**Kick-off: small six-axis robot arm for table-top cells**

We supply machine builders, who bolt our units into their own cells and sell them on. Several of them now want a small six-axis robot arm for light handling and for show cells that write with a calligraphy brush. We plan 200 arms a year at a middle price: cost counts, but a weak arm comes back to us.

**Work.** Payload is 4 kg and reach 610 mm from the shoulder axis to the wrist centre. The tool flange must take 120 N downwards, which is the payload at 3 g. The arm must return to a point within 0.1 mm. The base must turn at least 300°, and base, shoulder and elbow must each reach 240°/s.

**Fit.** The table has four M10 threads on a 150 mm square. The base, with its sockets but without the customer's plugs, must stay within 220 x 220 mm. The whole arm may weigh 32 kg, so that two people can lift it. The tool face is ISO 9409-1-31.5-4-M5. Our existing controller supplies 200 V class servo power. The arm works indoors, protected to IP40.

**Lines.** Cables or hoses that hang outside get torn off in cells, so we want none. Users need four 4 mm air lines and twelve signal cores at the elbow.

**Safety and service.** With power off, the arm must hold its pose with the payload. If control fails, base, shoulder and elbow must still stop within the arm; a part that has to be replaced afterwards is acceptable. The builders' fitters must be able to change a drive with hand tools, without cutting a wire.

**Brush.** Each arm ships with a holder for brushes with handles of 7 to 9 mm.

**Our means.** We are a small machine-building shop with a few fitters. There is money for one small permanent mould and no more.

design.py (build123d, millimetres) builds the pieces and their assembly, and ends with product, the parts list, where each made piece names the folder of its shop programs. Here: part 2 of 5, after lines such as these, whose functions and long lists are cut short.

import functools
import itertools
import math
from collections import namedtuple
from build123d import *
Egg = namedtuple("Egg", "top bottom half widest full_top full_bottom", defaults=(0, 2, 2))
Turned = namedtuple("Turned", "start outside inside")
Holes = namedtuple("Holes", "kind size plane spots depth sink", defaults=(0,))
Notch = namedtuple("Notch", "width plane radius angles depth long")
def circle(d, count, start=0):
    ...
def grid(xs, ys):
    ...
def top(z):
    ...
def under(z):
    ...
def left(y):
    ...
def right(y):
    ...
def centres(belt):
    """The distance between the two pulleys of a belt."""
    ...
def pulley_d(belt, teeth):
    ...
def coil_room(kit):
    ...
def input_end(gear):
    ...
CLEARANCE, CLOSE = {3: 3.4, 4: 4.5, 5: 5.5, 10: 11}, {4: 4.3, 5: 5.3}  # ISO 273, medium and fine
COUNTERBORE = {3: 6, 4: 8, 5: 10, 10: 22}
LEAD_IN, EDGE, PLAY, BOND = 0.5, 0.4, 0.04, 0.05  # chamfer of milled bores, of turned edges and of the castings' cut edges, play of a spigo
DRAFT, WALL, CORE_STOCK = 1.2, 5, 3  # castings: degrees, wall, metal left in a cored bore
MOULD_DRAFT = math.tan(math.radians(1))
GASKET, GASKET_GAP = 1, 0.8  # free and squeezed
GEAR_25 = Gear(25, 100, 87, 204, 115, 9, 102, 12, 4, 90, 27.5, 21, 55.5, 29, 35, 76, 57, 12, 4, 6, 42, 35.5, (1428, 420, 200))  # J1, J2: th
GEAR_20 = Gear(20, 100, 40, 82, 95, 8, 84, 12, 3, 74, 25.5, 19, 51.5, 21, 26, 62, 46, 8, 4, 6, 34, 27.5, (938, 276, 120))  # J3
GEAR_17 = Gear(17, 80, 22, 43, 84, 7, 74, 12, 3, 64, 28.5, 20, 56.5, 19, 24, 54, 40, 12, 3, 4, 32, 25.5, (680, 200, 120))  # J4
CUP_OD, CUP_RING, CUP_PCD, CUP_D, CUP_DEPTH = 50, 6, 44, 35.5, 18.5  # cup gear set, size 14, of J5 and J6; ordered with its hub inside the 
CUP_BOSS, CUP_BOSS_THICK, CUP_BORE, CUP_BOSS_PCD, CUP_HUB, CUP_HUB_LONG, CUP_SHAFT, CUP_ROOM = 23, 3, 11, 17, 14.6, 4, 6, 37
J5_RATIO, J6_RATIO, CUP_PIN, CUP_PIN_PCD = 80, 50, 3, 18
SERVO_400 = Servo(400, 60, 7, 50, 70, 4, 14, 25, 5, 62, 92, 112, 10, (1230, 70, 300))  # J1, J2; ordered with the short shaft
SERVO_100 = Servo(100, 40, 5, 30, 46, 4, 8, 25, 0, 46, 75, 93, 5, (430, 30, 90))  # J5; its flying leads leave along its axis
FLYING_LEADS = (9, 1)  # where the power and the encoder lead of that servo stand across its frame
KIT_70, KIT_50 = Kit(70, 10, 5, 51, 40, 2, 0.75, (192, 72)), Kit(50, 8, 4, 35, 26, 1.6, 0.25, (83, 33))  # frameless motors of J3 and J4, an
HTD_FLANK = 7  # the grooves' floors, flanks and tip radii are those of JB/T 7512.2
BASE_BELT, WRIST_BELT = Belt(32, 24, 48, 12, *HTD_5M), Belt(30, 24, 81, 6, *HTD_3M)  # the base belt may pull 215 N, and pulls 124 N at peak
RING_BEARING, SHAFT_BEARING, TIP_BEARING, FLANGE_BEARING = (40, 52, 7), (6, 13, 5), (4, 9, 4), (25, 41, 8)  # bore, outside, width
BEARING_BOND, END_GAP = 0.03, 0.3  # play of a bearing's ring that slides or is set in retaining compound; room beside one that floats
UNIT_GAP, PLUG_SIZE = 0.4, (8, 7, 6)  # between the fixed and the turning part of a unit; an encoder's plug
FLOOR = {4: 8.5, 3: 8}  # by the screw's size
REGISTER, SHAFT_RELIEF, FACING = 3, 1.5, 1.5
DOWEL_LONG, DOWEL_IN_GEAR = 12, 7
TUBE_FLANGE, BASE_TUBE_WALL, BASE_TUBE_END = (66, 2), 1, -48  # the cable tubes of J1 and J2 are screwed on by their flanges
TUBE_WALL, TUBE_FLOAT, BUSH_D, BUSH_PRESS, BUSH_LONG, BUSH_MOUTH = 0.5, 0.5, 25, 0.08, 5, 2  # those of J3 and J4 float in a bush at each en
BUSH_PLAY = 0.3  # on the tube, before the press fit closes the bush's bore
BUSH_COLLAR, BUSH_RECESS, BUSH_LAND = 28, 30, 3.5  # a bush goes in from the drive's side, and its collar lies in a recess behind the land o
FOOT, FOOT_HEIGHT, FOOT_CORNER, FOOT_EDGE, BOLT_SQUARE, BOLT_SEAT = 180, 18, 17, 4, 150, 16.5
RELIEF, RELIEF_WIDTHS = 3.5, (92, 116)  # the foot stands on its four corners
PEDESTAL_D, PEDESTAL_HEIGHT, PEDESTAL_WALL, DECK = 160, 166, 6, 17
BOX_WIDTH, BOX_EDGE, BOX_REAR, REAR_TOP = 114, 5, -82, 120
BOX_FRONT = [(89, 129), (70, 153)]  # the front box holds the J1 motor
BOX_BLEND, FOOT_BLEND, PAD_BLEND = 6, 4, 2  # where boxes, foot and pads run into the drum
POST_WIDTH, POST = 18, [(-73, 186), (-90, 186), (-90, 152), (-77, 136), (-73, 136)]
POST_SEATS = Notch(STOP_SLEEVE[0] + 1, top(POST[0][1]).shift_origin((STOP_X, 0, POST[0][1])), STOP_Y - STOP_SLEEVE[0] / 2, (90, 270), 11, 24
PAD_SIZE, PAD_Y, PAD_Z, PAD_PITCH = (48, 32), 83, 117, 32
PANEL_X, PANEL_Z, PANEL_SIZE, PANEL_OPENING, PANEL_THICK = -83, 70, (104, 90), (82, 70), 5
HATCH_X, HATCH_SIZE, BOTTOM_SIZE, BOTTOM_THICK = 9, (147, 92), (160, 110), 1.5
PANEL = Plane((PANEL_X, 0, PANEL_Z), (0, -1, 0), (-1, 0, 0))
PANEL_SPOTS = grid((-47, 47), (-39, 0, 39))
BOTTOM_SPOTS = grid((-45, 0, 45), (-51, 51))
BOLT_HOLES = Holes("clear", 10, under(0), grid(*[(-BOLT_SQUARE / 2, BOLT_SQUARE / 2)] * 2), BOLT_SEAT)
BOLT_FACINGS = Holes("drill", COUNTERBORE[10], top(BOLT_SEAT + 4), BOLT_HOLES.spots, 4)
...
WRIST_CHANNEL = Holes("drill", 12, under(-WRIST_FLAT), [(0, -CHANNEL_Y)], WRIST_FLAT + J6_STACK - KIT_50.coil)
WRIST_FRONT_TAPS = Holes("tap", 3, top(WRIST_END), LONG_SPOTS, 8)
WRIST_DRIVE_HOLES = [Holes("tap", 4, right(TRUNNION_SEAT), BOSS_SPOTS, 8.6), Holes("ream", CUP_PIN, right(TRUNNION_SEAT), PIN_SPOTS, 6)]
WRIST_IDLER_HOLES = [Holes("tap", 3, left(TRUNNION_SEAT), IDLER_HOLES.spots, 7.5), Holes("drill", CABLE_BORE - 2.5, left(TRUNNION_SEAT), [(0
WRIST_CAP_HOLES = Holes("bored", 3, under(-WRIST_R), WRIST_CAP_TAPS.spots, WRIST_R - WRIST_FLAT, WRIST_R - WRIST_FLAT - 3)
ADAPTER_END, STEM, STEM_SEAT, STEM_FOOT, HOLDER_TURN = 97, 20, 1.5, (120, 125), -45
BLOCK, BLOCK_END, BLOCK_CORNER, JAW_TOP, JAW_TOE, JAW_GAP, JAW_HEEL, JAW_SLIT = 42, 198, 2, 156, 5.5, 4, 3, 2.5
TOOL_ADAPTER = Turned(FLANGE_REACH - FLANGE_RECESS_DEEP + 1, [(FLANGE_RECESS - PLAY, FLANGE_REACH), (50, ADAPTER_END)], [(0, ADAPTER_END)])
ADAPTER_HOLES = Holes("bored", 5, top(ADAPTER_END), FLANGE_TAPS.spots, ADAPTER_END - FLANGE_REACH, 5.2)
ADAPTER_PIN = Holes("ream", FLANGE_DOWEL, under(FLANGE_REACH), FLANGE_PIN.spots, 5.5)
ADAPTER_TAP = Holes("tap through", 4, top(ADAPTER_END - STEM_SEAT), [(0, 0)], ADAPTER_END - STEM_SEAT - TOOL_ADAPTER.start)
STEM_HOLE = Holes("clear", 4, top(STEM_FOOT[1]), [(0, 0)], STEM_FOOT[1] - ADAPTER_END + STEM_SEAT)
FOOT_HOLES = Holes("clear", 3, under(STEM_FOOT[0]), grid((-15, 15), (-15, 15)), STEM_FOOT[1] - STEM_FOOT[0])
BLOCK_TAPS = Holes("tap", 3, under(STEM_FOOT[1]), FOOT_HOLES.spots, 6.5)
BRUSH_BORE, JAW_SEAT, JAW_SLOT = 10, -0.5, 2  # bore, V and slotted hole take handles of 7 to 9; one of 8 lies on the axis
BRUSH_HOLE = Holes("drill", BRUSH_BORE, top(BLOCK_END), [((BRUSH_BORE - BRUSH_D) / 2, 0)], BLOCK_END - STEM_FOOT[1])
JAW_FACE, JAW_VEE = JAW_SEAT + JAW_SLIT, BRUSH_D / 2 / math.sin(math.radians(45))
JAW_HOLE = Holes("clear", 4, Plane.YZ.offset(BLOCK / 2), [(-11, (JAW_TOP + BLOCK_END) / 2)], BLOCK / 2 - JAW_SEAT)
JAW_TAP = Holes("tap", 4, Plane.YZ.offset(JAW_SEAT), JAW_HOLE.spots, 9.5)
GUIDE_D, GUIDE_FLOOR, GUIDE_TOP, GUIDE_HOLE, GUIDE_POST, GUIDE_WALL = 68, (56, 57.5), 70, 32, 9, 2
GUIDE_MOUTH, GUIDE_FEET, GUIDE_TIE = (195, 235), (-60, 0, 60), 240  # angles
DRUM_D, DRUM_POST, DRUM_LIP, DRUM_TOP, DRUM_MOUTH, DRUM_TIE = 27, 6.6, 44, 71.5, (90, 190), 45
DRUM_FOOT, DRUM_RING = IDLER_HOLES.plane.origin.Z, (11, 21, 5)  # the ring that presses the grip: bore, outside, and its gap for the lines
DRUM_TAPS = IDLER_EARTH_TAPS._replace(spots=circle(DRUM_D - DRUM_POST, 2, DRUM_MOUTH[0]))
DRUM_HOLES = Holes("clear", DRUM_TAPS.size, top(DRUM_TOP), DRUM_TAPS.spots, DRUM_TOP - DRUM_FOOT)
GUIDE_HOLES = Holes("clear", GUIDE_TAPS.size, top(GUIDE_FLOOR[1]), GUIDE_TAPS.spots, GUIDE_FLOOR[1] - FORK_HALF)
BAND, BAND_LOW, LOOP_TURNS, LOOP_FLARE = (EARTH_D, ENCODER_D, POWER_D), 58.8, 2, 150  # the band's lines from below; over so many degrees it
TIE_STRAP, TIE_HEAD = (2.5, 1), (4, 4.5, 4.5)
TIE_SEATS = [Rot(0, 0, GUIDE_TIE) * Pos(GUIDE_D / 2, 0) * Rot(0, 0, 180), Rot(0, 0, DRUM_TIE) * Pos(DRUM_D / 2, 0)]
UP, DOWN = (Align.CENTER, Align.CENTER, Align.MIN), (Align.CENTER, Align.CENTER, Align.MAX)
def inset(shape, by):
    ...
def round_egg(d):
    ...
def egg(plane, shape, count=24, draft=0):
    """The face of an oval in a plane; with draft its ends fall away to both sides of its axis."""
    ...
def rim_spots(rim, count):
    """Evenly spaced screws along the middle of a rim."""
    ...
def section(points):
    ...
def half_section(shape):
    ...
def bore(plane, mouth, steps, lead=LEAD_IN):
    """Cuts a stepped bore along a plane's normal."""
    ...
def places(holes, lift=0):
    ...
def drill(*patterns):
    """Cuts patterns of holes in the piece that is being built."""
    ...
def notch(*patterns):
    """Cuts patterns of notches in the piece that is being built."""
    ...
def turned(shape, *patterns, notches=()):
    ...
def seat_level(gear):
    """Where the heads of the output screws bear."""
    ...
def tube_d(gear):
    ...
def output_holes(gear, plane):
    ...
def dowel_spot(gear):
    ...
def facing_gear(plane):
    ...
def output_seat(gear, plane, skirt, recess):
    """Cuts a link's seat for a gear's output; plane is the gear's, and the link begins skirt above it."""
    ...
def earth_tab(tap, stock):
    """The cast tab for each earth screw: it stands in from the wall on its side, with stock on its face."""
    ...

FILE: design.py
def gear_taps(gear):
    return Holes("tap", gear.screw, top(0), circle(gear.pcd, gear.count), 2 * gear.screw + 1)


def stop_dowel_slot(gear):
    """For the dowel of a stop block, in the gear's seat."""
    width, long, depth = STOP_SLOT
    return Notch(width, top(0), (gear.pcd - long) / 2, (BLOCK_ANGLE,), depth, long)


def groove_radius(belt, teeth):
    """From a pulley's axis to the middle of a groove's round floor."""
    return pulley_d(belt, teeth) / 2 - belt.groove_depth + belt.groove_d / 2


def groove_side(belt, teeth, clear=0):
    """One side of the groove on +x, or a path that keeps clear of it: floor, foot and top of the flank, crest, and the centre of the tip's radius."""
    flank, tips = Vector(1, 0).rotate(Axis.Z, HTD_FLANK), pulley_d(belt, teeth) / 2 - belt.tip
    middle, across, r = Vector(groove_radius(belt, teeth), 0), flank.rotate(Axis.Z, 90), belt.groove_d / 2
    start, foot = middle + across * (r + belt.tip), middle + across * (r - clear)
    rise = flank * (math.sqrt(tips ** 2 - start.dot(across) ** 2) - start.dot(flank))
    return middle - Vector(r - clear, 0), foot, foot + rise, (start + rise).normalized() * (tips + belt.tip + clear), start + rise


def grooves(belt, teeth, z):
    floor, foot, knee, crest, _ = groove_side(belt, teeth)
    with BuildSketch() as groove:
        with BuildLine():
            flank = Line(foot, knee)
            TangentArc(knee, crest, tangent=flank % 1)
            Line(crest, (crest.X + 1, 0))
            mirror(about=Plane.XZ)
            ThreePointArc(foot, floor, (foot.X, -foot.Y))
        make_face()
    with BuildSketch(top(z)) as outline:
        with PolarLocations(0, teeth):
            add(groove.sketch)
    return outline.sketch


# ======== Pedestal ========

def box_outline(wall=0):
    """The two boxes of the pedestal, seen from the side."""
    (x1, z1), (x2, z2) = BOX_FRONT
    rear, low = BOX_REAR + 2 * wall, FOOT_HEIGHT - 1 if wall else RELIEF + 2
    return Face(Wire.make_polygon([(x, 0, z) for x, z in ((rear, low), (x1 - wall, low), (x1 - wall, z1 - wall / 3),
        (x2 - wall / 2, z2 - wall), (0, z2 - wall), (0, REAR_TOP - wall), (rear, REAR_TOP - wall))]))


def on_drum(part, low, high):
    """The edges in which something meets the pedestal's drum between two heights."""
    return part.edges().filter_by_position(Axis.Z, low, high).filter_by(
        lambda edge: abs(edge.center().Y) > 1 and all(abs(math.hypot(p.X, p.Y) - PEDESTAL_D / 2) < 0.01 for p in edge.positions((0, 0.5, 1))))


@functools.cache
def pedestal_skin():
    lean = FOOT / 2 * math.tan(math.radians(DRAFT))
    with BuildPart() as foot:
        with BuildSketch(Plane.XZ):
            Rectangle(FOOT + 2 * lean, 2 * (FOOT_HEIGHT + lean))
        extrude(amount=FOOT / 2, both=True, taper=DRAFT)
        fillet([e for e in foot.edges().filter_by(Axis.Z) if abs(e.center().Y) > 1], FOOT_CORNER)
        split(bisect_by=Plane.XY)
        fillet([e for e in foot.edges() if e.center().Z > FOOT_HEIGHT - 1 and abs(e.center().Y) > 1], FOOT_EDGE)
    with BuildPart() as boxes:
        extrude(box_outline(), BOX_WIDTH / 2, both=True, taper=DRAFT)
        fillet([e for e in boxes.edges() if abs(e.center().Y) > BOX_WIDTH / 2 - 1 and e.center().Z > FOOT_HEIGHT], BOX_EDGE - 1)
    with BuildPart() as skin:
        Cylinder(PEDESTAL_D / 2, PEDESTAL_HEIGHT, align=UP, rotation=(0, 0, 180))
        fillet(skin.edges().sort_by(Axis.Z)[-1], FOOT_EDGE)
        add([foot.part, boxes.part])
        fillet(on_drum(skin, 2 * FOOT_HEIGHT, BOX_FRONT[1][1]), BOX_BLEND)
        fillet(on_drum(skin, FOOT_HEIGHT, FOOT_HEIGHT + 2), FOOT_BLEND)
        with BuildSketch(Plane.XZ):  # the J1 stop post
            Polygon(*POST, align=None)
        extrude(amount=POST_WIDTH / 2, both=True, taper=2)
        for side in (Plane.XZ, Plane.XZ.reverse()):
            with BuildSketch(Plane((0, 0, PAD_Z), (1, 0, 0), side.z_dir).offset(PAD_Y - 10)):
                RectangleRounded(PAD_SIZE[0] + 1, PAD_SIZE[1] + 1, 4)
            extrude(amount=10, taper=3)
        fillet([edge for edge in on_drum(skin, PAD_Z - PAD_SIZE[1], PAD_Z + PAD_SIZE[1]) if abs(edge.center().X) < PAD_PITCH], PAD_BLEND)
        with BuildSketch(PANEL):
            RectangleRounded(*PANEL_SIZE, 5)
        extrude(amount=-5)
    return skin.part


@functools.cache
def pedestal_room(prints=1):
    """The core; it stands out of each opening by prints."""
    with BuildPart() as boxes:
        extrude(box_outline(PEDESTAL_WALL), BOX_WIDTH / 2 - PEDESTAL_WALL, both=True)
        fillet(boxes.edges().filter_by(Axis.Z), 4)
    with BuildPart() as room:
        with Locations((0, 0, FOOT_HEIGHT)):
            Cylinder(PEDESTAL_D / 2 - PEDESTAL_WALL, PEDESTAL_HEIGHT - DECK - FOOT_HEIGHT, align=UP)
        fillet(room.edges().filter_by(GeomType.CIRCLE), 3)
        add(boxes.part)
        with Locations((0, 0, REAR_TOP)):
            Cylinder(RING_SPIGOT / 2 - CORE_STOCK, PEDESTAL_HEIGHT - REAR_TOP + prints, align=UP)
        with BuildSketch(top(-prints)):
            with Locations((HATCH_X, 0)):
                RectangleRounded(*HATCH_SIZE, 6)
        extrude(amount=prints + FOOT_HEIGHT + 2)
        with BuildSketch(PANEL.offset(prints)):
            RectangleRounded(*PANEL_OPENING, 6)
        extrude(amount=-prints - 25)
        with Locations(*[place for holes in PAD_TAPS for place in places(holes)]):
            Cylinder(PAD_BOSS[0] / 2, PAD_BOSS[1], align=DOWN, mode=Mode.SUBTRACT)
        earth_tab(PEDESTAL_EARTH, FACING)
    return room.part


def make_pedestal():
    with BuildPart() as pedestal:
        add(pedestal_skin())
        add(pedestal_room(), mode=Mode.SUBTRACT)
        with BuildSketch():
            Rectangle(RELIEF_WIDTHS[0], FOOT + 10)
            Rectangle(FOOT + 10, RELIEF_WIDTHS[1])
        extrude(amount=RELIEF, mode=Mode.SUBTRACT)
        bore(Plane.XY, PEDESTAL_HEIGHT, [(RING_SPIGOT, PEDESTAL_HEIGHT - DECK - 1)])
        drill(J1_RING_TAPS, BOLT_FACINGS, BOTTOM_TAPS, PANEL_TAPS, FOOT_DOWELS, *PAD_TAPS)
        drill(BOLT_HOLES, PEDESTAL_EARTH)
        notch(POST_SEATS, EARTH_BAR_SEAT)
    return pedestal.part


def make_bottom_plate():
    with BuildPart() as plate:
        with BuildSketch():
            with Locations((HATCH_X - 1, 0)):
                RectangleRounded(*BOTTOM_SIZE, 6)
            with Locations(*BOTTOM_SPOTS):
                Circle(CLEARANCE[3] / 2, mode=Mode.SUBTRACT)
        extrude(amount=BOTTOM_THICK)
        drill(STANDOFF_HOLES)
    return plate.part


def panel_outline():
    with BuildSketch() as outline:
        RectangleRounded(*PANEL_SIZE, 5)
        with Locations(*PANEL_SPOTS):
            Circle(CLEARANCE[4] / 2, mode=Mode.SUBTRACT)
    return outline.sketch


def make_connector_plate():
    with BuildPart() as plate:
        with BuildSketch():
            add(panel_outline())
            with Locations(*SOCKET_SPOTS):
                Circle(SOCKET_D / 2 + 0.25, mode=Mode.SUBTRACT)
        extrude(amount=PANEL_THICK)
        drill(SOCKET_TAPS, UNION_TAPS, EARTH_TAPS, BATTERY_TAPS)
    return plate.part


def make_panel_gasket():
    with BuildPart() as gasket:
        with BuildSketch():
            add(panel_outline())
            RectangleRounded(*PANEL_OPENING, 6, mode=Mode.SUBTRACT)
        extrude(amount=GASKET)
    return gasket.part


def make_battery_board():
    with BuildPart() as board:
        with BuildSketch():
            RectangleRounded(*BOARD_SIZE, 2)
            with Locations(*BOARD_SPOTS):
                Circle(BOARD_HOLE / 2, mode=Mode.SUBTRACT)
        extrude(amount=BOARD_THICK)
    return board.part


# ======== J1 and J2 drives ========

def gear_ring(shape, holes, *slots):
    with BuildPart() as ring:
        revolve(half_section(shape), Axis.Z)
        with BuildSketch(top(CHEEK_TOP)):  # the belt runs between the cheeks
            Rectangle(RING_SPIGOT, CHEEK_GAP)
        extrude(amount=CHEEK_END - CHEEK_TOP, mode=Mode.SUBTRACT)
        drill(holes, gear_taps(GEAR_25), CHEEK_TAPS, ECCENTRIC_TAPS)
        notch(*slots)
    return ring.part


def make_j1_ring():
    return gear_ring(J1_RING, J1_RING_HOLES)


def make_j2_ring():
    return gear_ring(J2_RING, J2_RING_HOLES, stop_dowel_slot(GEAR_25))


def eccentric_disc():
    with BuildSketch() as outline:
        with Locations((-THROW, 0)):
            Circle(ECCENTRIC_D / 2)
    return outline.sketch


def make_belt_eccentric():
    with BuildPart() as eccentric:
        extrude(eccentric_disc(), PLATE_THICK)
        extrude(hexagon(ECCENTRIC_HEX, PLATE_THICK), ECCENTRIC_HIGH - PLATE_THICK)
        drill(ECCENTRIC_HOLE)
    return eccentric.part


def make_gear_pulley():
    with BuildPart() as pulley:
        revolve(half_section(GEAR_PULLEY), Axis.Z)
        extrude(grooves(BASE_BELT, BASE_BELT.driven, PULLEY_TOP), -PULLEY_WIDTH, mode=Mode.SUBTRACT)
        drill(PULLEY_HOLES)
    return pulley.part


def make_motor_plate():
    front, width, corner = PLATE_OPENING
    with BuildPart() as plate:
        with BuildSketch() as outline:
            Polygon(*[(x, -y) for x, y in PLATE_OUTLINE], *PLATE_OUTLINE[::-1], align=None)
            fillet(outline.vertices(), PLATE_CORNER)
            with Locations((PLATE_REAR, 0)):
                RectangleRounded(2 * (front - PLATE_REAR), width, corner, mode=Mode.SUBTRACT)
            with Locations((centres(BASE_BELT), 0)):
                Circle(SERVO_400.pilot / 2 + 0.1, mode=Mode.SUBTRACT)
            with Locations(*[(x + (SLACK - TAKE_UP) / 2, y) for x, y in CHEEK_TAPS.spots]):  # the plate slides to tighten the belt
                SlotCenterToCenter(SLACK + TAKE_UP, CLEARANCE[5], mode=Mode.SUBTRACT)
        extrude(amount=PLATE_THICK)
        drill(PLATE_TAPS, PLATE_CLIP_TAP)
    return plate.part


def base_tube_shape():
    """Its flange is also the washer of the output screws, and its mouth is flared."""
    level, way = seat_level(GEAR_25), tube_d(GEAR_25) - 2 * BASE_TUBE_WALL
    end = level + TUBE_FLANGE[1]
    return Turned(BASE_TUBE_END, [(tube_d(GEAR_25) - PLAY, level), (TUBE_FLANGE[0], end)], [(way, level), (way, end, way + 3)])


def base_tube_holes():
    return output_holes(GEAR_25, top(TUBE_FLANGE[1]))._replace(depth=TUBE_FLANGE[1])


def make_base_cable_tube():
    return turned(base_tube_shape(), base_tube_holes())


# ======== Shoulder ========

def shoulder_lofts(wall):
    """The neck that rises from J1 and the barrel round J2; both end in the rim."""
    mouth = SHOULDER_MITRE.offset(-RIM_THICK + 3)
    neck = [egg(top(SHOULDER_FOOT), inset(round_egg(SHOULDER_D), wall)), egg(SHOULDER_WAIST[0], inset(SHOULDER_WAIST[1], wall)), egg(mouth, inset(NECK_MOUTH, wall))]
    barrel = [egg(Plane.XZ.offset(-y), inset(round_egg(d), wall)) for y, d in ((SHOULDER_FACE, BARREL_D), (SHOULDER_FACE - 22, BARREL_D + 2))]
    return neck, barrel + [egg(mouth.offset(1), inset(BARREL_MOUTH, wall))]


@functools.cache
def shoulder_skin():
    with BuildPart() as skin:
        for sections in shoulder_lofts(0):
            loft(sections)
        extrude(egg(SHOULDER_MITRE, SHOULDER_RIM), RIM_THICK, dir=-SHOULDER_MITRE.z_dir)
        for width, reach, height in (MARK_LEDGE, STOP_LEDGE):
            with BuildSketch(Plane((reach, 0, SHOULDER_FOOT), (0, 1, 0), (-reach, 0, 0))):
                RectangleRounded(width, 2 * height, 4)
            extrude(amount=abs(reach) - SHOULDER_D / 2 + 4, taper=-2)
        split(bisect_by=top(SHOULDER_FOOT))
    return skin.part


@functools.cache
def shoulder_room(prints=1):
    floor = J1_OUTPUT.offset(seat_level(GEAR_25) - FACING)
    with BuildPart() as room:
        for sections in shoulder_lofts(WALL):
            loft(sections)
        split(bisect_by=SHOULDER_MITRE.offset(-LIP_THICK), keep=Keep.BOTTOM)
        split(bisect_by=left(SHOULDER_FACE - BARREL_END), keep=Keep.BOTTOM)
        split(bisect_by=floor)
        extrude(egg(SHOULDER_MITRE.offset(-LIP_THICK - 0.5), inset(SHOULDER_RIM, RIM_WIDTH)), LIP_THICK + 0.5 + prints, dir=SHOULDER_MITRE.z_dir)
        with Locations(left(SHOULDER_FACE + prints)):
            Cylinder(RING_SPIGOT / 2 - CORE_STOCK, prints + BARREL_END + 5, align=DOWN)
        with Locations(floor):  # the pad for the output screws
            Cylinder(SHOULDER_PAD / 2, FACING * (2 if prints > 1 else 1), align=UP, mode=Mode.SUBTRACT)
        earth_tab(SHOULDER_EARTH, min(prints, CORE_STOCK))
    return room.part


def rim_taps(mitre, rim, count):
    return Holes("tap", 3, mitre, rim_spots(rim, count), 6.5)


def make_shoulder():
    with BuildPart() as shoulder:
        add(shoulder_skin())
        add(shoulder_room(), mode=Mode.SUBTRACT)
        output_seat(GEAR_25, J1_OUTPUT, SHOULDER_FOOT - J1_OUTPUT.origin.Z, SHOULDER_RECESS)
        bore(left(0), SHOULDER_FACE, [(RING_SPIGOT, SHOULDER_FACE - BARREL_END - 1)])
        drill(J2_RING_TAPS, STOP_HOLE, SHOULDER_EARTH, rim_taps(SHOULDER_MITRE, SHOULDER_RIM, SHOULDER_SCREWS))
        notch(SHOULDER_NOTCH)
    return shoulder.part


def dome_sections(rows, wall):
    """The outlines of a dome; inside, they lie a wall further in, square to the skin."""
    if not wall:
        return [egg(top(COVER_FLANGE + (h or -1)), shape) for h, shape in rows]
    sections = []
    for k, (h, shape) in enumerate(rows):
        (h0, a), (h1, b) = rows[max(k - 1, 0)], rows[min(k + 1, len(rows) - 1)]
        slope = math.atan2(a.half - b.half, h1 - h0)
        moved = [(wall - wall * math.sin(slope) * math.sin(s)) / math.cos(s) for s in (math.atan2(a.top - b.top, h1 - h0), math.atan2(b.bottom - a.bottom, h1 - h0), slope)]
        level = -1 if k == 0 else COVER_FLANGE + h - wall * math.sin(slope)
        sections.append(egg(top(level), shape._replace(top=shape.top - moved[0], bottom=shape.bottom + moved[1], half=shape.half - moved[2])))
    return sections


def cover_holes(rim, count):
    return Holes("sunk", 3, top(COVER_FLANGE), rim_spots(rim, count), COVER_FLANGE)


def dome(rows, wall, scallop):
    """The skin of a dome, or with a wall its hollow; the scallop gives room for the key at the lowest screw."""
    with BuildPart() as shape:
        loft(dome_sections(rows, wall))
        if scallop:
            with Locations((0, SCALLOP_Y, -2)):
                Cone(SCALLOP_R + wall, SCALLOP_R + wall + 2, 47, align=UP, mode=Mode.SUBTRACT)
    return shape.part


def dome_cover(rim, rows, count, scallop=False):
    skin, room = dome(rows, 0, scallop), dome(rows, COVER_WALL, scallop)
    with BuildPart() as cover:
        extrude(egg(Plane.XY, rim), COVER_FLANGE, dir=(0, 0, 1))
        add(skin)
        add(room, mode=Mode.SUBTRACT)
        drill(cover_holes(rim, count))
    return cover.part


def make_shoulder_cover():
    return dome_cover(SHOULDER_RIM, SHOULDER_DOME, SHOULDER_SCREWS, True)


def rim_gasket(rim, count):
    with BuildPart() as gasket:
        with BuildSketch():
            add(egg(Plane.XY, inset(rim, 0.5)))
            add(egg(Plane.XY, inset(rim, RIM_WIDTH)), mode=Mode.SUBTRACT)
            with Locations(*rim_spots(rim, count)):
                Circle(CLEARANCE[3] / 2, mode=Mode.SUBTRACT)
        extrude(amount=GASKET)
    return gasket.part


def make_shoulder_gasket():
    return rim_gasket(SHOULDER_RIM, SHOULDER_SCREWS)


# ======== Upper arm ========

def hub_plane(hub, y=0):
    return Plane((0, y, hub.z), (1, 0, 0), (0, 1, 0))


def hub_gear(hub):
    """The plane of the gear that a hub is screwed to; both output faces lie at the same y."""
    return hub_plane(hub, J2_SEAT.origin.Y + GEAR_25.face - hub.gear.face)


def hub_floor(hub):
    return hub_gear(hub).offset(seat_level(hub.gear))


def hub_shelf(hub):
    return hub_floor(hub).offset(SHELF)


def cap_taps(hub):
    return Holes("tap", 3, hub_plane(hub, HUB_OUTER), circle(hub.pcd, 6), 6.5)


def arm_clip_tap():
    return Holes("tap through", ARM_CLIP.screw, hub_shelf(J2_HUB), [(ARM_CLIP.arm, -ARM_CLIP_Z)], FLOOR[GEAR_25.out_screw])


def arm_earth_tap():
    return arm_clip_tap()._replace(spots=[ARM_EARTH_SPOT])


def pry_notches(hub):
    return Notch(PRY_WIDTH, hub_plane(hub, HUB_OUTER), hub.cap / 2 - PRY_UNDER, (90, 270), PRY_DEPTH, 2 * PRY_WIDTH)


def hub_notch(hub):
    """The zero notch: that of J2 runs along the lug."""
    reach, angle = (LUG_REACH, 270) if hub is J2_HUB else (hub.inner_d / 2, 0)
    return Notch(3, facing_gear(hub_plane(hub, HUB_INNER)), hub.inner_d / 2 - 2, (angle,), 2, reach - hub.inner_d / 2 + 7)


def stop_arc(hub, start, end, before=0, beyond=0):
    """An arc on the circle of a stop between two angles, made longer at its ends by so many millimetres."""
    r = hub.gear.pcd / 2
    return Edge.make_circle(r, Plane.XY, start - math.degrees(before / r), end + math.degrees(beyond / r))


def pad_reach(stop):
    """From the middle of the dog to that of a pad's round tail."""
    return stop.dog / 2 + stop.free


def groove_floor(hub):
    return hub_gear(hub).offset(hub.gear.face + SHELF)


def groove_arcs(hub):
    """The middle lines and widths of the stop's groove, and of the narrower one that ends in the pads' sockets."""
    stop = hub.stop
    reaches = (pad_reach(stop) - math.sqrt(stop.groove ** 2 - stop.pad ** 2) / 2 - STOP_GAP, pad_reach(stop))
    return [(stop_arc(hub, *stop.sweep, reach, reach), width) for reach, width in zip(reaches, (stop.groove, stop.pad))]


def beam_sections(wall):
    return [egg(top(z), inset(Egg(BEAM_OUTER, inner, half, (inner + BEAM_OUTER) / 2, BEAM_FULL, BEAM_FULL), wall), 32, 1.5 * DRAFT) for z, half, inner in BEAM]


def hub_section(hub, wall=0):
    y0, y1 = (hub_shelf(hub).origin.Y - FACING, HUB_OUTER - HUB_LIP) if wall else (HUB_INNER, HUB_OUTER)
    radii = [(hub.inner_d + (hub.outer_d - hub.inner_d) * (y - HUB_INNER) / (HUB_OUTER - HUB_INNER)) / 2 - wall for y in (y0, y1)]
    face = section([(0, y0), (radii[0], y0), (radii[1], y1), (0, y1)])
    corners = [v for v in face.vertices() if v.X > 0 and (wall or v.Z > y0)]
    return Plane((0, 0, hub.z), (0, 0, 1 if hub.z else -1), (0, 1, 0)) * face.fillet_2d(3 if wall else hub.edge, corners)

@functools.cache
def upper_arm_skin():
    with BuildPart() as skin:
        loft(beam_sections(0))
        for hub in (J2_HUB, J3_HUB):
            revolve(hub_section(hub), Axis((0, 0, hub.z), (0, 1, 0)))
        with BuildSketch(left(HUB_INNER)):
            with Locations((0, LUG_REACH - 12)):
                SlotOverall(24, LUG_WIDTH, rotation=90)
        extrude(amount=LUG_LONG)
    return skin.part


@functools.cache
def upper_arm_room(prints=1):
    with BuildPart() as room:
        loft(beam_sections(WALL))
        for hub in (J2_HUB, J3_HUB):  # the hubs' floors run across the ends of the beam
            with Locations(hub_shelf(hub).offset(-FACING)):
                Cylinder((hub.gear.pcd + hub.stop.groove) / 2 + WALL, 2 * SHELF, align=DOWN, mode=Mode.SUBTRACT)
            revolve(hub_section(hub, WALL), Axis((0, 0, hub.z), (0, 1, 0)))
            with Locations(hub_shelf(hub)):  # the part of the shelf that is faced
                Cylinder(hub.mouth / 2 - 1, 2 * FACING, mode=Mode.SUBTRACT)
            with Locations(hub_floor(hub).offset(FACING)):
                Cylinder(hub.well / 2 - CORE_STOCK, SHELF + 1, align=UP)
            with Locations(hub_plane(hub, HUB_OUTER + prints)):
                Cylinder(hub.mouth / 2 - CORE_STOCK, prints + HUB_LIP + 1, align=DOWN)
    return room.part


def make_upper_arm():
    with BuildPart() as arm:
        add(upper_arm_skin())
        add(upper_arm_room(), mode=Mode.SUBTRACT)
        for hub in (J2_HUB, J3_HUB):
            bore(hub_plane(hub), HUB_OUTER, [(hub.mouth, hub_shelf(hub).origin.Y)])
            bore(hub_shelf(hub), 0, [(hub.well, -SHELF)])
            output_seat(hub.gear, hub_gear(hub), HUB_INNER - hub_gear(hub).origin.Y, hub.recess)
            with BuildSketch(groove_floor(hub)):
                for arc, width in groove_arcs(hub):
                    SlotArc(arc, width)
            extrude(amount=-SHELF - REGISTER, mode=Mode.SUBTRACT)
            drill(cap_taps(hub))
            notch(pry_notches(hub), hub_notch(hub))
        drill(arm_clip_tap(), arm_earth_tap())
    return arm.part


def block_levels(hub):
    """The tops of a stop block's base and of its dog."""
    return hub.gear.face - REGISTER - STOP_GAP, hub.gear.face + SHELF - STOP_GAP


def block_angles(gear):
    """A stop block stands on screws of its gear's flange."""
    return [(k - (BLOCK_SCREWS - 1) / 2) * 360 / gear.count for k in range(BLOCK_SCREWS)]


def block_holes(hub):
    gear, base = hub.gear, block_levels(hub)[0]
    return Holes("bored", gear.screw, top(base), [circle(gear.pcd, 1, angle)[0] for angle in block_angles(gear)], base - gear.flange, base - gear.flange - BLOCK_GRIP)


def block_dowel_hole(hub):
    """The dowel is pressed in down to its floor."""
    gear, (d, long) = hub.gear, STOP_DOWEL
    return Holes("ream", d - STOP_DOWEL_PRESS, under(gear.flange), circle(gear.pcd, 1), long - STOP_DOWEL_IN - gear.flange)


def block_outline(hub):
    first, *_, last = block_angles(hub.gear)
    with BuildSketch() as outline:
        SlotArc(stop_arc(hub, first, last), hub.stop.block)
    return outline.sketch


def stop_block(hub):
    base, dog = block_levels(hub)
    with BuildPart() as block:
        with BuildSketch(top(hub.gear.flange)):
            add(block_outline(hub))
        extrude(amount=dog - hub.gear.flange)
        with BuildSketch(Plane.YZ):  # a step on each side leaves the dog
            with Locations(*grid([way * (hub.stop.dog + hub.gear.pcd) / 2 for way in (-1, 1)], (base,))):
                RectangleRounded(hub.gear.pcd, dog, DOG_ROOT, align=(Align.CENTER, Align.MIN))
        extrude(amount=hub.gear.od, mode=Mode.SUBTRACT)
        drill(block_holes(hub), block_dowel_hole(hub))
    return block.part


def stop_pad(hub):
    """It lies as the dog on +x touches it; turned over, it serves the other end."""
    with BuildPart() as pad:
        with BuildSketch():
            SlotArc(stop_arc(hub, 0, 0, beyond=pad_reach(hub.stop)), hub.stop.pad - 2 * BOND)
            Rectangle(2 * hub.gear.od, hub.stop.dog, mode=Mode.SUBTRACT)
        extrude(amount=STOP_PAD / 2, both=True)
    return pad.part


def make_j2_stop_pad():
    return stop_pad(J2_HUB)


def make_j3_stop_pad():
    return stop_pad(J3_HUB)


def make_j2_stop_block():
    return stop_block(J2_HUB)


def make_j3_stop_block():
    return stop_block(J3_HUB)


def cap_shape(hub):
    spigot, groove = hub.mouth - CAP_PLAY, -(CAP_SPIGOT + O_GROOVE[1]) / 2
    crown = CAP_THICK + CAP_CROWN
    return Turned(-CAP_SPIGOT,
        [(spigot, groove), (hub.mouth - 2 * O_GROOVE[0], groove + O_GROOVE[1]), (spigot, 0), (hub.cap, CAP_THICK), (hub.pcd - 10, crown, hub.pcd - 34)],
        [(hub.mouth - 8, 0), (hub.pcd - 38, CAP_CROWN), (0, crown)])


def cap_holes(hub):
    return Holes("sunk", 3, top(CAP_THICK), cap_taps(hub).spots, CAP_THICK)


def make_j2_cap():
    return turned(cap_shape(J2_HUB), cap_holes(J2_HUB))


def make_j3_cap():
    return turned(cap_shape(J3_HUB), cap_holes(J3_HUB))


# ======== Elbow ========

def barrel_section(rows, wall=0):
    (d0, z0), _, (d1, z1) = rows
    arc = Edge.make_three_point_arc(*[(d / 2 - wall, 0, z) for d, z in rows])
    return Face(Wire([arc, *Wire.make_polygon([(d1 / 2 - wall, 0, z1), (0, 0, z1), (0, 0, z0), (d0 / 2 - wall, 0, z0)], close=False).edges()]))


def elbow_tubes(wall, mouth, ends):
    """The tubes round J3 and J4, cut off on the mitre."""
    tubes = []
    for rows, plane, end in zip((ELBOW_BARREL, ELBOW_TUBE), (left(0), Plane((0, 0, 0), (0, 1, 0), (1, 0, 0))), ends):
        with BuildPart() as tube:
            revolve(plane * barrel_section(rows, wall), Axis((0, 0, 0), plane.z_dir))
            split(bisect_by=ELBOW_MITRE.offset(-mouth), keep=Keep.BOTTOM)
            if wall:
                split(bisect_by=plane.offset(end), keep=Keep.BOTTOM)
        tubes.append(tube.part)
    return tubes


def zero_mark(x0, x1, height):
    """The outline of the lug that shows an axis' zero, at its top."""
    with BuildSketch(top(height)) as mark:
        with Locations(((x0 + x1) / 2, 0)):
            RectangleRounded(x1 - x0, MARK_WIDTH, 3)
    return mark.sketch


@functools.cache
def elbow_skin():
    with BuildPart() as skin:
        extrude(egg(ELBOW_MITRE, ELBOW_RIM), RIM_THICK, dir=-ELBOW_MITRE.z_dir)
        for tube in elbow_tubes(0, RIM_THICK - 3, (ELBOW_FACE, ELBOW_NOSE)):
            add(tube)
        with BuildSketch(top(AIR_PAD_TOP)):
            with Locations(AIR_PAD):
                RectangleRounded(AIR_PAD_SIZE, AIR_PAD_SIZE, 7, rotation=45)
        extrude(amount=-32, taper=-3)
        with Locations((*AIR_PAD, -USER_PAD)):
            Cone(13, 15, 29, align=UP)
        extrude(zero_mark(ELBOW_NOSE - 2 - ELBOW_MARK[0], ELBOW_NOSE - 2, ELBOW_MARK[1]), -8, taper=-5)
    return skin.part


@functools.cache
def elbow_room(prints=1):
    ring = J4_DRIVE.seat.origin.X - RING_THICK
    with BuildPart() as room:
        extrude(egg(ELBOW_MITRE.offset(-LIP_THICK - 0.5), inset(ELBOW_RIM, RIM_WIDTH)), LIP_THICK + 0.5 + prints, dir=ELBOW_MITRE.z_dir)
        for tube in elbow_tubes(WALL, LIP_THICK, (ELBOW_FACE - ELBOW_END, ring - ELBOW_END)):
            add(tube)
        with Locations(left(ELBOW_FACE + prints)):
            Cylinder(J3_DRIVE.pilot / 2 - CORE_STOCK, prints + ELBOW_END + 20, align=DOWN)
        with Locations(Plane.YZ.offset(ELBOW_NOSE + prints)):
            Cylinder(J4_DRIVE.pilot / 2 - CORE_STOCK, prints + ELBOW_NOSE - ring + ELBOW_END + 5, align=DOWN)
            Cylinder(NOSE_BORE / 2 - CORE_STOCK, prints + ELBOW_NOSE - ring - CORE_STOCK, align=DOWN)
        earth_tab(ELBOW_EARTH, min(prints, CORE_STOCK))
    return room.part


def housing_holes(drive):
    return Holes("clear", drive.screw, top(0), circle(drive.pcd, drive.count, 180 / drive.count), RING_THICK)


def elbow_taps(drive):
    return Holes("tap", drive.screw, drive.seat.offset(-RING_THICK), housing_holes(drive).spots, 2 * drive.screw + 1.5)


def elbow_bores(drive):
    """Mouth and steps of the elbow's seat for a drive, from the gear's seat."""
    pilot = [(drive.pilot, -RING_THICK - ELBOW_END - 1)]
    return (-RING_THICK, pilot) if drive is J3_DRIVE else (ELBOW_NOSE - drive.seat.origin.X, [(NOSE_BORE, -RING_THICK)] + pilot)


def make_elbow():
    with BuildPart() as elbow:
        add(elbow_skin())
        add(elbow_room(), mode=Mode.SUBTRACT)
        for drive in (J3_DRIVE, J4_DRIVE):
            bore(drive.seat, *elbow_bores(drive))
            drill(elbow_taps(drive))
        drill(AIR_TAPS, USER_TAP, ELBOW_EARTH, rim_taps(ELBOW_MITRE, ELBOW_RIM, ELBOW_SCREWS))
        notch(ELBOW_NOTCH)
    return elbow.part


def make_elbow_cover():
    return dome_cover(ELBOW_RIM, ELBOW_DOME, ELBOW_SCREWS)


def make_elbow_gasket():
    return rim_gasket(ELBOW_RIM, ELBOW_SCREWS)


# ======== J3 and J4 drives ========

def housing_shape(drive):
    gear, z = drive.gear, input_end(drive.gear)
    barrel = [(CAN_D - 0.5, -PILOT_LONG), (drive.pilot - PLAY, -RING_THICK)]
    return Turned(z + CAN_END, barrel + [(drive.ring_d, 0)], [(KIT_70.od + BOND, z + STACK_TOP), (coil_room(KIT_70), -gear.depth - 0.5), (gear.body, 0)])


def shield_taps(drive):
    return Holes("tap", 3, under(housing_shape(drive).start), SHIELD_HOLES.spots, 7)


def make_j3_housing():
    return turned(housing_shape(J3_DRIVE), housing_holes(J3_DRIVE), gear_taps(J3_DRIVE.gear), shield_taps(J3_DRIVE), notches=[stop_dowel_slot(J3_DRIVE.gear)])


def make_j4_housing():
    return turned(housing_shape(J4_DRIVE), housing_holes(J4_DRIVE), gear_taps(J4_DRIVE.gear), shield_taps(J4_DRIVE))


def rotor_shaft_shape(gear):
    outside = [(RING_TAIL.shaft - BEARING_BOND, BRAKE_TOP - HUB_SHOULDER), (KIT_70.bore - BEARING_BOND, COLLAR), (COLLAR_D, SHAFT_REGISTER)]
    return Turned(SHAFT_END, outside, [(SHAFT_BORE, WEB), (gear.bore, 0), (gear.in_d, SHAFT_REGISTER)])


def flat_level(tail):
    return tail.shaft / 2 - tail.flat[0]


def beyond_flat(tail, z, play=0):
    """What a shaft's flat takes away."""
    with BuildSketch(top(z)) as outline:
        with Locations(Rot(0, 0, tail.flat[1]) * Pos(flat_level(tail) + play)):
            Rectangle(tail.flat[0] + 0.5, tail.shaft / 2 + 2, align=(Align.MIN, Align.CENTER))
    return outline.sketch


def rotor_shaft_holes(gear):
    return Holes("clear", 3, top(0), circle(gear.in_pcd, 6), -WEB)


def rotor_shaft(gear):
    shape = rotor_shaft_shape(gear)
    with BuildPart() as shaft:
        revolve(half_section(shape), Axis.Z)
        extrude(beyond_flat(RING_TAIL, shape.start), shape.outside[0][1] - shape.start, mode=Mode.SUBTRACT)
        drill(rotor_shaft_holes(gear))
    return shaft.part


def make_j3_rotor_shaft():
    return rotor_shaft(GEAR_20)


def make_j4_rotor_shaft():
    return rotor_shaft(GEAR_17)


def make_end_shield():
    return turned(END_SHIELD, SHIELD_HOLES, BRAKE_TAPS, LEAD_HOLE, SHIELD_EARTH_TAP)


def make_tail_plate():
    """It lies on the encoder, under the brake's screws, and carries the cable tube's rear bush."""
    holes = tail_holes(RING_TAIL, PLATE_THICK)
    with BuildPart() as plate:
        with BuildSketch():
            Polygon(*holes.spots, align=None)
            offset(amount=TAIL_PLATE_CORNER)
        extrude(amount=-PLATE_THICK)
        drill(holes, TAIL_BUSH_HOLE, TAIL_BUSH_RECESS, TAIL_CLIP_TAP)
    return plate.part


def drive_tube_end(gear):
    """The back of a drive's tail plate."""
    return input_end(gear) + BRAKE_TOP - RING_TAIL.brake - RING_TAIL.encoder - PLATE_THICK


def tube_bush_shape(gear):
    """Its flared mouth covers the tube's edge. Its collar stops it outward, and the tube inward."""
    way = tube_d(gear) - 2 * TUBE_WALL - 0.2
    return Turned(-BUSH_LONG, [(BUSH_COLLAR, -BUSH_LAND), (BUSH_D + BUSH_PRESS, BUSH_MOUTH)], [(tube_d(gear) + BUSH_PLAY, -1), (way, 0), (way, BUSH_MOUTH, way + 2 * BUSH_MOUTH)])


def make_j3_tube_bush():
    return turned(tube_bush_shape(GEAR_20))


def make_j4_tube_bush():
    return turned(tube_bush_shape(GEAR_17))


def cable_tube(gear):
    start, end = drive_tube_end(gear) + 1 + TUBE_FLOAT, seat_level(gear) - 1 - TUBE_FLOAT
    with BuildPart() as tube:
        with BuildSketch(top(start)):
            Circle(tube_d(gear) / 2)
            Circle(tube_d(gear) / 2 - TUBE_WALL, mode=Mode.SUBTRACT)
        extrude(amount=end - start)
    return tube.part


def make_j3_cable_tube():
    return cable_tube(GEAR_20)


def make_j4_cable_tube():
    return cable_tube(GEAR_17)


# ======== Forearm ========

def stadium(plane, r):
    with BuildSketch(plane) as outline:
        with Locations((-FORK_LENGTH / 2, 0)):
            SlotCenterToCenter(FORK_LENGTH, 2 * r)
    return outline.sketch


def neck_sections(rows):
    return [egg(Plane.YZ.offset(x), Egg(high, -high, wide, 0, full, full), 32) for x, wide, high, full in rows]


@functools.cache
def forearm_skin():
    reach, lean = FORK_R + 2, (FORK_R + 2) * math.tan(math.radians(DRAFT))
    with BuildPart() as gap:
        with BuildSketch(Plane.XZ):
            Polygon(*FORK_ROOT[::-1], *[(x, -z) for x, z in FORK_ROOT[1:]], (reach, -reach), (reach, reach), align=None)
        extrude(amount=FORK_HALF, both=True)
        with BuildSketch(Plane.YZ):
            Polygon((FORK_GAP, 0), (FORK_GAP + lean, reach), (-FORK_GAP - lean, reach), (-FORK_GAP, 0), (-FORK_GAP - lean, -reach), (FORK_GAP + lean, -reach), align=None)
        extrude(amount=FORK_LENGTH, both=True, mode=Mode.INTERSECT)
    with BuildPart() as skin:
        extrude(stadium(Plane.XZ, FORK_R), FORK_HALF, both=True)
        loft(neck_sections(NECK))
        add(gap.part, mode=Mode.SUBTRACT)
        extrude(zero_mark(FOREARM_REAR + 2, FOREARM_REAR + 2 + FOREARM_MARK[0], FOREARM_MARK[1]), -8, taper=-5)
    return skin.part


@functools.cache
def forearm_room(prints=1):
    with BuildPart() as room:
        loft(neck_sections(NECK_ROOM))
        with BuildSketch(Plane.XZ):  # the J5 motor goes in on the right, the cables come out on the left
            with Locations((WINDOW_X, 0)):
                RectangleRounded(*WINDOW_SIZE, 2)
        extrude(amount=FORK_HALF + prints, both=True)
    return room.part


def fork_bores():
    return [(RING_BEARING[1], FORK_GAP - 1)]


def root_bores():
    """Along x: the plug's seat, the way for the key, and the seat of the output screws."""
    return [(PLUG_D, PLUG_SEAT), (ROOT_BORE, J4_OUTPUT.origin.X + seat_level(GEAR_17))]


def make_forearm():
    with BuildPart() as forearm:
        add(forearm_skin())
        add(forearm_room(), mode=Mode.SUBTRACT)
        bore(Plane.YZ, FORK_ROOT[0][0] + 1, root_bores(), 0)
        output_seat(GEAR_17, J4_OUTPUT, FOREARM_REAR - J4_OUTPUT.origin.X, FOREARM_RECESS)
        for side, taps in zip((right(0), left(0)), FORK_TAPS):
            bore(side, FORK_HALF, fork_bores())
            drill(*taps)
        notch(FORK_NOTCH)
    return forearm.part


def make_root_plug():
    return turned(ROOT_PLUG, PULLER_TAP)


def side_cover_skin():
    with BuildPart() as skin:
        loft([stadium(top(z), r) for z, r in SIDE_COVER])
    return skin.part


def side_cover_room():
    high = SIDE_COVER[-1][0]
    with BuildPart() as room:
        loft([stadium(top(z), r) for z, r in SIDE_ROOM])
        with Locations(*[(x, y, SIDE_ROOM[0][0]) for x, y in SIDE_SPOTS]):
            Cone(SIDE_BOSS / 2, SIDE_BOSS / 2 + high * MOULD_DRAFT, high, align=UP, mode=Mode.SUBTRACT)
    return room.part


def side_cover_pins():
    """The screws' holes, and their drafted counterbores with the mouths to the side."""
    high, hole, head = SIDE_COVER[-1][0], CLEARANCE[SIDE_HOLES.size] / 2, COUNTERBORE[SIDE_HOLES.size] / 2
    sill, corner = SIDE_MOUTH
    narrow, wide = (head + (z - SIDE_SEAT) * MOULD_DRAFT for z in (sill, high))
    with BuildPart() as pin:
        revolve(section([(0, 0), (hole, 0), (hole + SIDE_SEAT * MOULD_DRAFT, SIDE_SEAT), (head, SIDE_SEAT), (wide, high), (0, high)]), Axis.Z)
        with BuildSketch(Plane.YZ) as mouth:
            Polygon((-narrow, sill), (narrow, sill), (wide, high), (-wide, high), align=None)
            fillet(mouth.vertices().group_by(Axis.Y)[0], corner)
        extrude(amount=FORK_R - SIDE_SCREW_R)
    return [place * pin.part for place in SIDE_PLACES]


def make_side_cover():
    skin, room = side_cover_skin(), side_cover_room()
    with BuildPart() as cover:
        add(skin)
        add([room, *side_cover_pins()], mode=Mode.SUBTRACT)
    return cover.part


def make_side_gasket():
    with BuildPart() as gasket:
        with BuildSketch():
            add(stadium(Plane.XY, FORK_R - 0.3))
            add(stadium(Plane.XY, SIDE_GASKET), mode=Mode.SUBTRACT)
            with Locations(*SIDE_SPOTS):
                Circle(SIDE_BOSS / 2)
                Circle(CLEARANCE[3] / 2, mode=Mode.SUBTRACT)
        extrude(amount=GASKET)
    return gasket.part


# ======== J5 drive ========

def make_wrist_motor_plate():
    with BuildPart() as plate:
        with BuildSketch() as outline:
            Rectangle(WRIST_PLATE, WRIST_PLATE)
            Rectangle(EAR_WIDTH, 2 * EAR_Y + 12)
            fillet(outline.vertices(), 2)
            Circle(SERVO_100.pilot / 2 + 0.1, mode=Mode.SUBTRACT)
            with Locations((0, EAR_Y), (0, -EAR_Y)):  # the plate slides to tighten the belt
                SlotCenterToCenter(2 * TAKE_UP, CLEARANCE[4], mode=Mode.SUBTRACT)
        extrude(amount=WRIST_PLATE_THICK)
        drill(WRIST_PLATE_TAPS)
    return plate.part


def make_drive_trunnion():
    with BuildPart() as trunnion:
        revolve(half_section(DRIVE_TRUNNION), Axis.Z)
        with BuildSketch(top(J5_BOSS)):  # room for the cup's floor to flex
            Circle(CUP_ROOM / 2)
            Circle(CUP_BOSS / 2, mode=Mode.SUBTRACT)
        extrude(amount=TRUNNION_FLOOR - J5_BOSS, mode=Mode.SUBTRACT)
        drill(TRUNNION_HOLES, TRUNNION_PINS)
    return trunnion.part


def make_idler_trunnion():
    return turned(IDLER_TRUNNION, IDLER_HOLES, IDLER_EARTH_TAPS, DRUM_TAPS)


def loop_wall(d, mouth, high, seat):
    """A round wall about the circle d, open between the angles of mouth, with two slots for the tie at seat."""
    (wide, thick), end = TIE_STRAP, math.degrees(GUIDE_WALL / d)
    with BuildPart() as wall:
        with BuildSketch(top(GUIDE_FLOOR[0])):
            SlotArc(Edge.make_circle(d / 2, Plane.XY, mouth[1] + end, mouth[0] + 360 - end), GUIDE_WALL)
        extrude(amount=high - GUIDE_FLOOR[0])
        with Locations(*[seat * Pos(-GUIDE_WALL / 2, 0, z) for z in (BAND_LOW - thick / 2, BAND_LOW + sum(BAND) + thick / 2)]):
            Box(2 * GUIDE_WALL, wide + 0.4, thick + 0.4, mode=Mode.SUBTRACT)
    return wall.part


def make_loop_guide():
    wall = loop_wall(GUIDE_D + GUIDE_WALL, GUIDE_MOUTH, GUIDE_TOP, TIE_SEATS[0])
    with BuildPart() as guide:
        with BuildSketch(top(GUIDE_FLOOR[0])):
            Circle(GUIDE_D / 2 + GUIDE_WALL)
            with Locations((GUIDE_TAPS.spots[0][0] / 2, 0)):
                RectangleRounded(GUIDE_POST - GUIDE_TAPS.spots[0][0] + 1, 2 * EAR_Y + GUIDE_POST + 1, (GUIDE_POST + 1) / 2)
            Circle(GUIDE_HOLE / 2, mode=Mode.SUBTRACT)
        extrude(amount=GUIDE_FLOOR[1] - GUIDE_FLOOR[0])
        add(wall)
        chamfer(guide.edges().group_by(Axis.Z)[-1], 0.7)
        with Locations(*places(GUIDE_HOLES)):
            Cylinder(GUIDE_POST / 2, GUIDE_HOLES.depth, align=DOWN)
        with Locations(*[(*circle(SEAT_PCD, 1, angle)[0], J5_SPLINE) for angle in GUIDE_FEET]):  # they stand on the bearing's retainer
            Cylinder(GUIDE_WALL, GUIDE_FLOOR[0] - J5_SPLINE, align=UP)
        with Locations(*[(x, y, FORK_HALF) for x, y in SIDE_SPOTS[:2]]):  # room for the cover's bosses
            Cylinder(SIDE_BOSS / 2 + 1.2, GUIDE_TOP, align=UP, mode=Mode.SUBTRACT)
        drill(GUIDE_HOLES)
    return guide.part


def make_cable_drum():
    wall, (bore_d, outer_d, gap) = loop_wall(DRUM_D - GUIDE_WALL, DRUM_MOUTH, DRUM_TOP, TIE_SEATS[1]), DRUM_RING
    with BuildPart() as drum:
        with BuildSketch(top(DRUM_FOOT)):
            Circle(outer_d / 2)
            Circle(bore_d / 2, mode=Mode.SUBTRACT)
            Rectangle(outer_d, gap, align=(Align.MAX, Align.CENTER), mode=Mode.SUBTRACT)
        extrude(amount=GUIDE_WALL)
        with Locations(*places(DRUM_HOLES)):
            Cylinder(DRUM_POST / 2 - 0.1, DRUM_HOLES.depth, align=DOWN)
        add(wall)
        with Locations(top(DRUM_TOP)):
            Cylinder(DRUM_LIP / 2, GUIDE_WALL, align=DOWN)
        drill(DRUM_HOLES)
    return drum.part


def make_clamp_hub():
    return turned(CLAMP_HUB, CLAMP_HUB_HOLES)


def make_spline_seat():
    return turned(SPLINE_SEAT, SEAT_HOLES, SPLINE_TAPS)


def make_bearing_retainer():
    return turned(RETAINER, SEAT_HOLES)


def make_input_cap():
    return turned(INPUT_CAP, INPUT_CAP_HOLES)


def make_input_shaft():
    with BuildPart() as shaft:
        revolve(half_section(INPUT_SHAFT), Axis.Z)
        extrude(grooves(WRIST_BELT, WRIST_BELT.driven, J5_PULLEY[1]), J5_PULLEY[0] - J5_PULLEY[1], mode=Mode.SUBTRACT)
    return shaft.part


# ======== Wrist ========

def make_wrist_body():
    with BuildPart() as body:
        with BuildSketch(Plane.XZ):
            Circle(WRIST_R)
            Rectangle(2 * WRIST_R, 2 * WRIST_FLAT, mode=Mode.INTERSECT)
        extrude(amount=WRIST_HALF, both=True)
        Cylinder(NOSE_D / 2, WRIST_END, align=UP)
        bore(Plane.XY, WRIST_END, WRIST_BORES)
        bore(under(0), WRIST_FLAT, BRAKE_BORES)
        for side in (right(0), left(0)):
            bore(side, WRIST_HALF, [(RING_BEARING[0], TRUNNION_SEAT)])
        drill(WRIST_CHANNEL, WRIST_FRONT_TAPS, WRIST_CAP_TAPS, WRIST_BRAKE_TAPS, *WRIST_DRIVE_HOLES)
        drill(*WRIST_IDLER_HOLES)
        notch(WRIST_NOTCH)
    return body.part

def make_wrist_cap():
    with BuildPart() as room:
        Cylinder(WRIST_R - WRIST_CAP_WALL, 2 * (WRIST_HALF - WRIST_CAP_WALL), rotation=(90, 0, 0))
        with BuildSketch():
            Circle(CAP_ROOM / 2)
            Rectangle(WRIST_CHANNEL.size + 10, 2 * WRIST_HALF)
        extrude(amount=-WRIST_R, mode=Mode.INTERSECT)
    with BuildPart() as cap:
        Cylinder(WRIST_R, 2 * WRIST_HALF, rotation=(90, 0, 0))
        fillet(cap.edges().filter_by(GeomType.CIRCLE), 1)
        split(bisect_by=under(-WRIST_FLAT))
        add(room.part, mode=Mode.SUBTRACT)
        drill(WRIST_CAP_HOLES)
    return cap.part


def make_wrist_nose():
    return turned(WRIST_NOSE, *NOSE_HOLES)


def make_bearing_cap():
    return turned(BEARING_CAP, BEARING_CAP_HOLES, notches=[CAP_NOTCH])


def make_tool_flange():
    return turned(TOOL_FLANGE, FLANGE_TAPS, FLANGE_PIN, FLANGE_HUB_TAPS, notches=[FLANGE_NOTCH])


def make_clamp_ring():
    return turned(CLAMP_RING, CLAMP_RING_HOLES)


def make_cup_washer():
    with BuildPart() as washer:
        with BuildSketch(CUP_WASHER_HOLES.plane):
            Circle(CUP_WASHER_D[1] / 2)
            Circle(CUP_WASHER_D[0] / 2, mode=Mode.SUBTRACT)
        extrude(amount=-CUP_WASHER)
        drill(CUP_WASHER_HOLES)
    return washer.part


def make_front_shield():
    return turned(FRONT_SHIELD, FRONT_SHIELD_HOLES, notches=[SHIELD_HEAD_ROOMS])


def make_coil_insulator():
    bore_d, outer_d, thick = COIL_INSULATOR
    with BuildPart() as ring:
        with BuildSketch():
            Circle(outer_d / 2)
            Circle(bore_d / 2, mode=Mode.SUBTRACT)
        extrude(amount=thick)
    return ring.part


def make_j6_shaft():
    with BuildPart() as shaft:
        revolve(half_section(J6_SHAFT), Axis.Z)
        extrude(beyond_flat(WRIST_TAIL, J6_SHAFT.start), J6_SHAFT.outside[0][1] - J6_SHAFT.start, mode=Mode.SUBTRACT)
        with Locations((0, 0, J6_SHAFT.start)):
            Cone(CENTRE_HOLE * math.tan(math.radians(30)), 0, CENTRE_HOLE, align=UP, mode=Mode.SUBTRACT)
    return shaft.part


# ======== Brush holder ========

def make_tool_adapter():
    with BuildPart() as adapter:
        revolve(half_section(TOOL_ADAPTER), Axis.Z)
        with BuildSketch(top(ADAPTER_END)):  # the slot keeps the stem from turning
            Rectangle(TOOL_ADAPTER.outside[1][0] + 2, STEM + 0.1, rotation=HOLDER_TURN)
        extrude(amount=-STEM_SEAT, mode=Mode.SUBTRACT)
        drill(ADAPTER_HOLES, ADAPTER_PIN, ADAPTER_TAP)
    return adapter.part


def make_holder_stem():
    with BuildPart() as stem:
        with BuildSketch(top(ADAPTER_END - STEM_SEAT)):
            RectangleRounded(STEM, STEM, BLOCK_CORNER)
        extrude(amount=STEM_HOLE.depth)
        with BuildSketch(top(STEM_FOOT[0])):
            RectangleRounded(BLOCK, BLOCK, BLOCK_CORNER)
        extrude(amount=FOOT_HOLES.depth)
        drill(STEM_HOLE, FOOT_HOLES)
    return stem.part


def make_brush_block():
    with BuildPart() as block:
        with BuildSketch(top(STEM_FOOT[1])):
            Rectangle(BLOCK, BLOCK)
        extrude(amount=BRUSH_HOLE.depth)
        with BuildSketch(JAW_TAP.plane):  # the jaw's pocket opens the bore
            with Locations((JAW_TOE + JAW_GAP, JAW_TOP - 1)):
                RectangleRounded(BLOCK, BRUSH_HOLE.depth, JAW_GAP + 0.5, align=(Align.MAX, Align.MIN))
        extrude(amount=JAW_HOLE.depth, mode=Mode.SUBTRACT)
        drill(BRUSH_HOLE, BLOCK_TAPS, JAW_TAP)
    return block.part


def make_clamp_jaw():
    """The loose half of the split clamp: its heel stands on the block, and the screw draws its V onto the brush."""
    heel, mouth = JAW_HEEL - BLOCK / 2, JAW_VEE - JAW_FACE
    with BuildPart() as jaw:
        with BuildSketch(top(JAW_TOP)):
            Polygon((JAW_SEAT, -BLOCK / 2), (BLOCK / 2, -BLOCK / 2), (BLOCK / 2, JAW_TOE), (JAW_FACE, JAW_TOE),
                (JAW_FACE, mouth), (JAW_VEE, 0), (JAW_FACE, -mouth), (JAW_FACE, heel), (JAW_SEAT, heel), align=None)
        extrude(amount=BLOCK_END - JAW_TOP)
        with BuildSketch(JAW_HOLE.plane):
            with Locations(*JAW_HOLE.spots):
                SlotCenterToCenter(JAW_SLOT, JAW_HOLE.size + 1)
        extrude(amount=-JAW_HOLE.depth, mode=Mode.SUBTRACT)
    return jaw.part


# ======== Bought parts ========

def gear_holes(gear):
    return Holes("clear", gear.screw, top(gear.flange), circle(gear.pcd, gear.count), gear.flange)


def gear_output_taps(gear):
    return Holes("tap through", gear.out_screw, top(gear.face), circle(gear.out_pcd, gear.out_count), 2 * gear.out_screw - 1)


def gear_input_taps(gear):
    return Holes("tap through", 3, under(input_end(gear)), circle(gear.in_pcd, 6), 6)


@functools.cache
def make_gear_case(gear):
    outside = [(gear.body, 0), (gear.od, gear.flange), (gear.body, gear.face - REGISTER - 0.5)]
    dowels = [] if gear is GEAR_17 else [Holes("ream", STOP_DOWEL[0], top(gear.flange), circle(gear.pcd, 1, BLOCK_ANGLE), gear.flange)]
    return turned(Turned(-gear.depth, outside, [(gear.shaft + 2 * UNIT_GAP, 2), (gear.out_d + 2 * UNIT_GAP, outside[-1][1])]), gear_holes(gear), *dowels)


@functools.cache
def make_gear_output(gear):
    dowel = Holes("ream", gear.dowel, top(gear.face), [dowel_spot(gear)], DOWEL_IN_GEAR)
    return turned(Turned(2 + UNIT_GAP, [(gear.out_d, gear.face)], [(gear.shaft + 2 * UNIT_GAP, gear.face)]), gear_output_taps(gear), dowel)


@functools.cache
def make_gear_input(gear):
    return turned(Turned(input_end(gear), [(gear.in_d, -gear.depth - UNIT_GAP), (gear.shaft, gear.face + 1)], [(gear.bore, gear.face + 1)]), gear_input_taps(gear))


@functools.cache
def make_circular_spline():
    return turned(Turned(0, [(CUP_OD, CUP_RING)], [(CUP_D + 0.2, CUP_RING)]), Holes("clear", 3, top(CUP_RING), SPLINE_TAPS.spots, CUP_RING))


@functools.cache
def make_flexspline():
    r, boss, low, high = CUP_D / 2, CUP_BOSS / 2, -CUP_DEPTH, CUP_BOSS_THICK - CUP_DEPTH
    with BuildPart() as cup:
        outside = [(CUP_BORE / 2, low), (boss, low), (boss, low + 0.2), (r - 1.5, low + 0.2), (r, low + 1.7), (r, CUP_RING)]
        revolve(section(outside + [(r - 0.6, CUP_RING), (r - 0.6, low + 2), (r - 1.8, low + 0.8), (boss, low + 0.8), (boss, high), (CUP_BORE / 2, high)]), Axis.Z)
        drill(Holes("clear", 4, top(high), BOSS_SPOTS, CUP_BOSS_THICK), Holes("drill", CUP_PIN, top(high), PIN_SPOTS, CUP_BOSS_THICK))
    return cup.part


def set_screw_taps(d, hub, shaft, z):
    """Two set screws at right angles in a hub."""
    return [Holes("tap through", d, Plane((0, 0, z), (0, 0, 1), way).offset(hub / 2), [(0, 0)], (hub - shaft) / 2 + 0.5) for way in ((0, 1, 0), (-1, 0, 0))]


GENERATOR_TAPS = set_screw_taps(3, CUP_HUB, CUP_SHAFT, -CUP_HUB_LONG / 2)


@functools.cache
def make_wave_generator():
    return turned(Turned(-CUP_HUB_LONG, [(CUP_HUB, 0), (CUP_D - 1.5, CUP_RING - 0.3), (8, CUP_RING)], [(CUP_SHAFT, CUP_RING)]), *GENERATOR_TAPS)


def servo_holes(servo):
    return Holes("clear", servo.screw, under(-servo.flange), circle(servo.pcd, 4, 45), servo.flange)


def servo_outline(servo, z):
    """The square frame, grooved at the corners for the key."""
    with BuildSketch(top(z)) as outline:
        Rectangle(servo.frame, servo.frame)
        with GridLocations(0.88 * servo.frame, 0.88 * servo.frame, 2, 2):
            Circle(0.14 * servo.frame, mode=Mode.SUBTRACT)
    return outline.sketch


def servo_plugs(servo):
    """The middles of the power plug and of the encoder plug, or of the outlets of flying leads, which stand side by side."""
    sides = (0, 0) if servo is SERVO_400 else FLYING_LEADS
    return [Vector(x, -(servo.frame + servo.plug) / 2, -z) for x, z in zip(sides, (servo.stator - 8, servo.brake + PLUG_SIZE[0] / 2 + 0.5))]


def plug_width(servo):
    return 2 * PLUG_SIZE[1] if servo is SERVO_400 else PLUG_SIZE[1]


@functools.cache
def make_servo_case(servo):
    with BuildPart() as case:
        with BuildSketch():
            RectangleRounded(servo.frame, servo.frame, 3)
        extrude(amount=-servo.flange)
        extrude(servo_outline(servo, -servo.flange), servo.flange - servo.brake)
        Cylinder(servo.pilot / 2, servo.frame / 20, align=UP)
        with Locations(servo_plugs(servo)[0]):
            Box(plug_width(servo), servo.plug, 2 * PLUG_SIZE[2])
        way, room = servo.shaft + 2 * UNIT_GAP, servo.frame / 2 + 2 * UNIT_GAP
        bore(Plane.XY, servo.frame / 20, [(way, -servo.flange - 4), (room, 4 - servo.stator), (way, -servo.brake)])
        drill(servo_holes(servo))
    return case.part


@functools.cache
def make_servo_encoder(servo):
    with BuildPart() as cap:
        extrude(servo_outline(servo, -servo.brake), servo.brake - servo.length)
        chamfer(cap.faces().sort_by(Axis.Z)[0].edges().filter_by(GeomType.LINE), 1)
        with Locations(servo_plugs(servo)[1]):
            Box(plug_width(servo), servo.plug, PLUG_SIZE[0])
    return cap.part
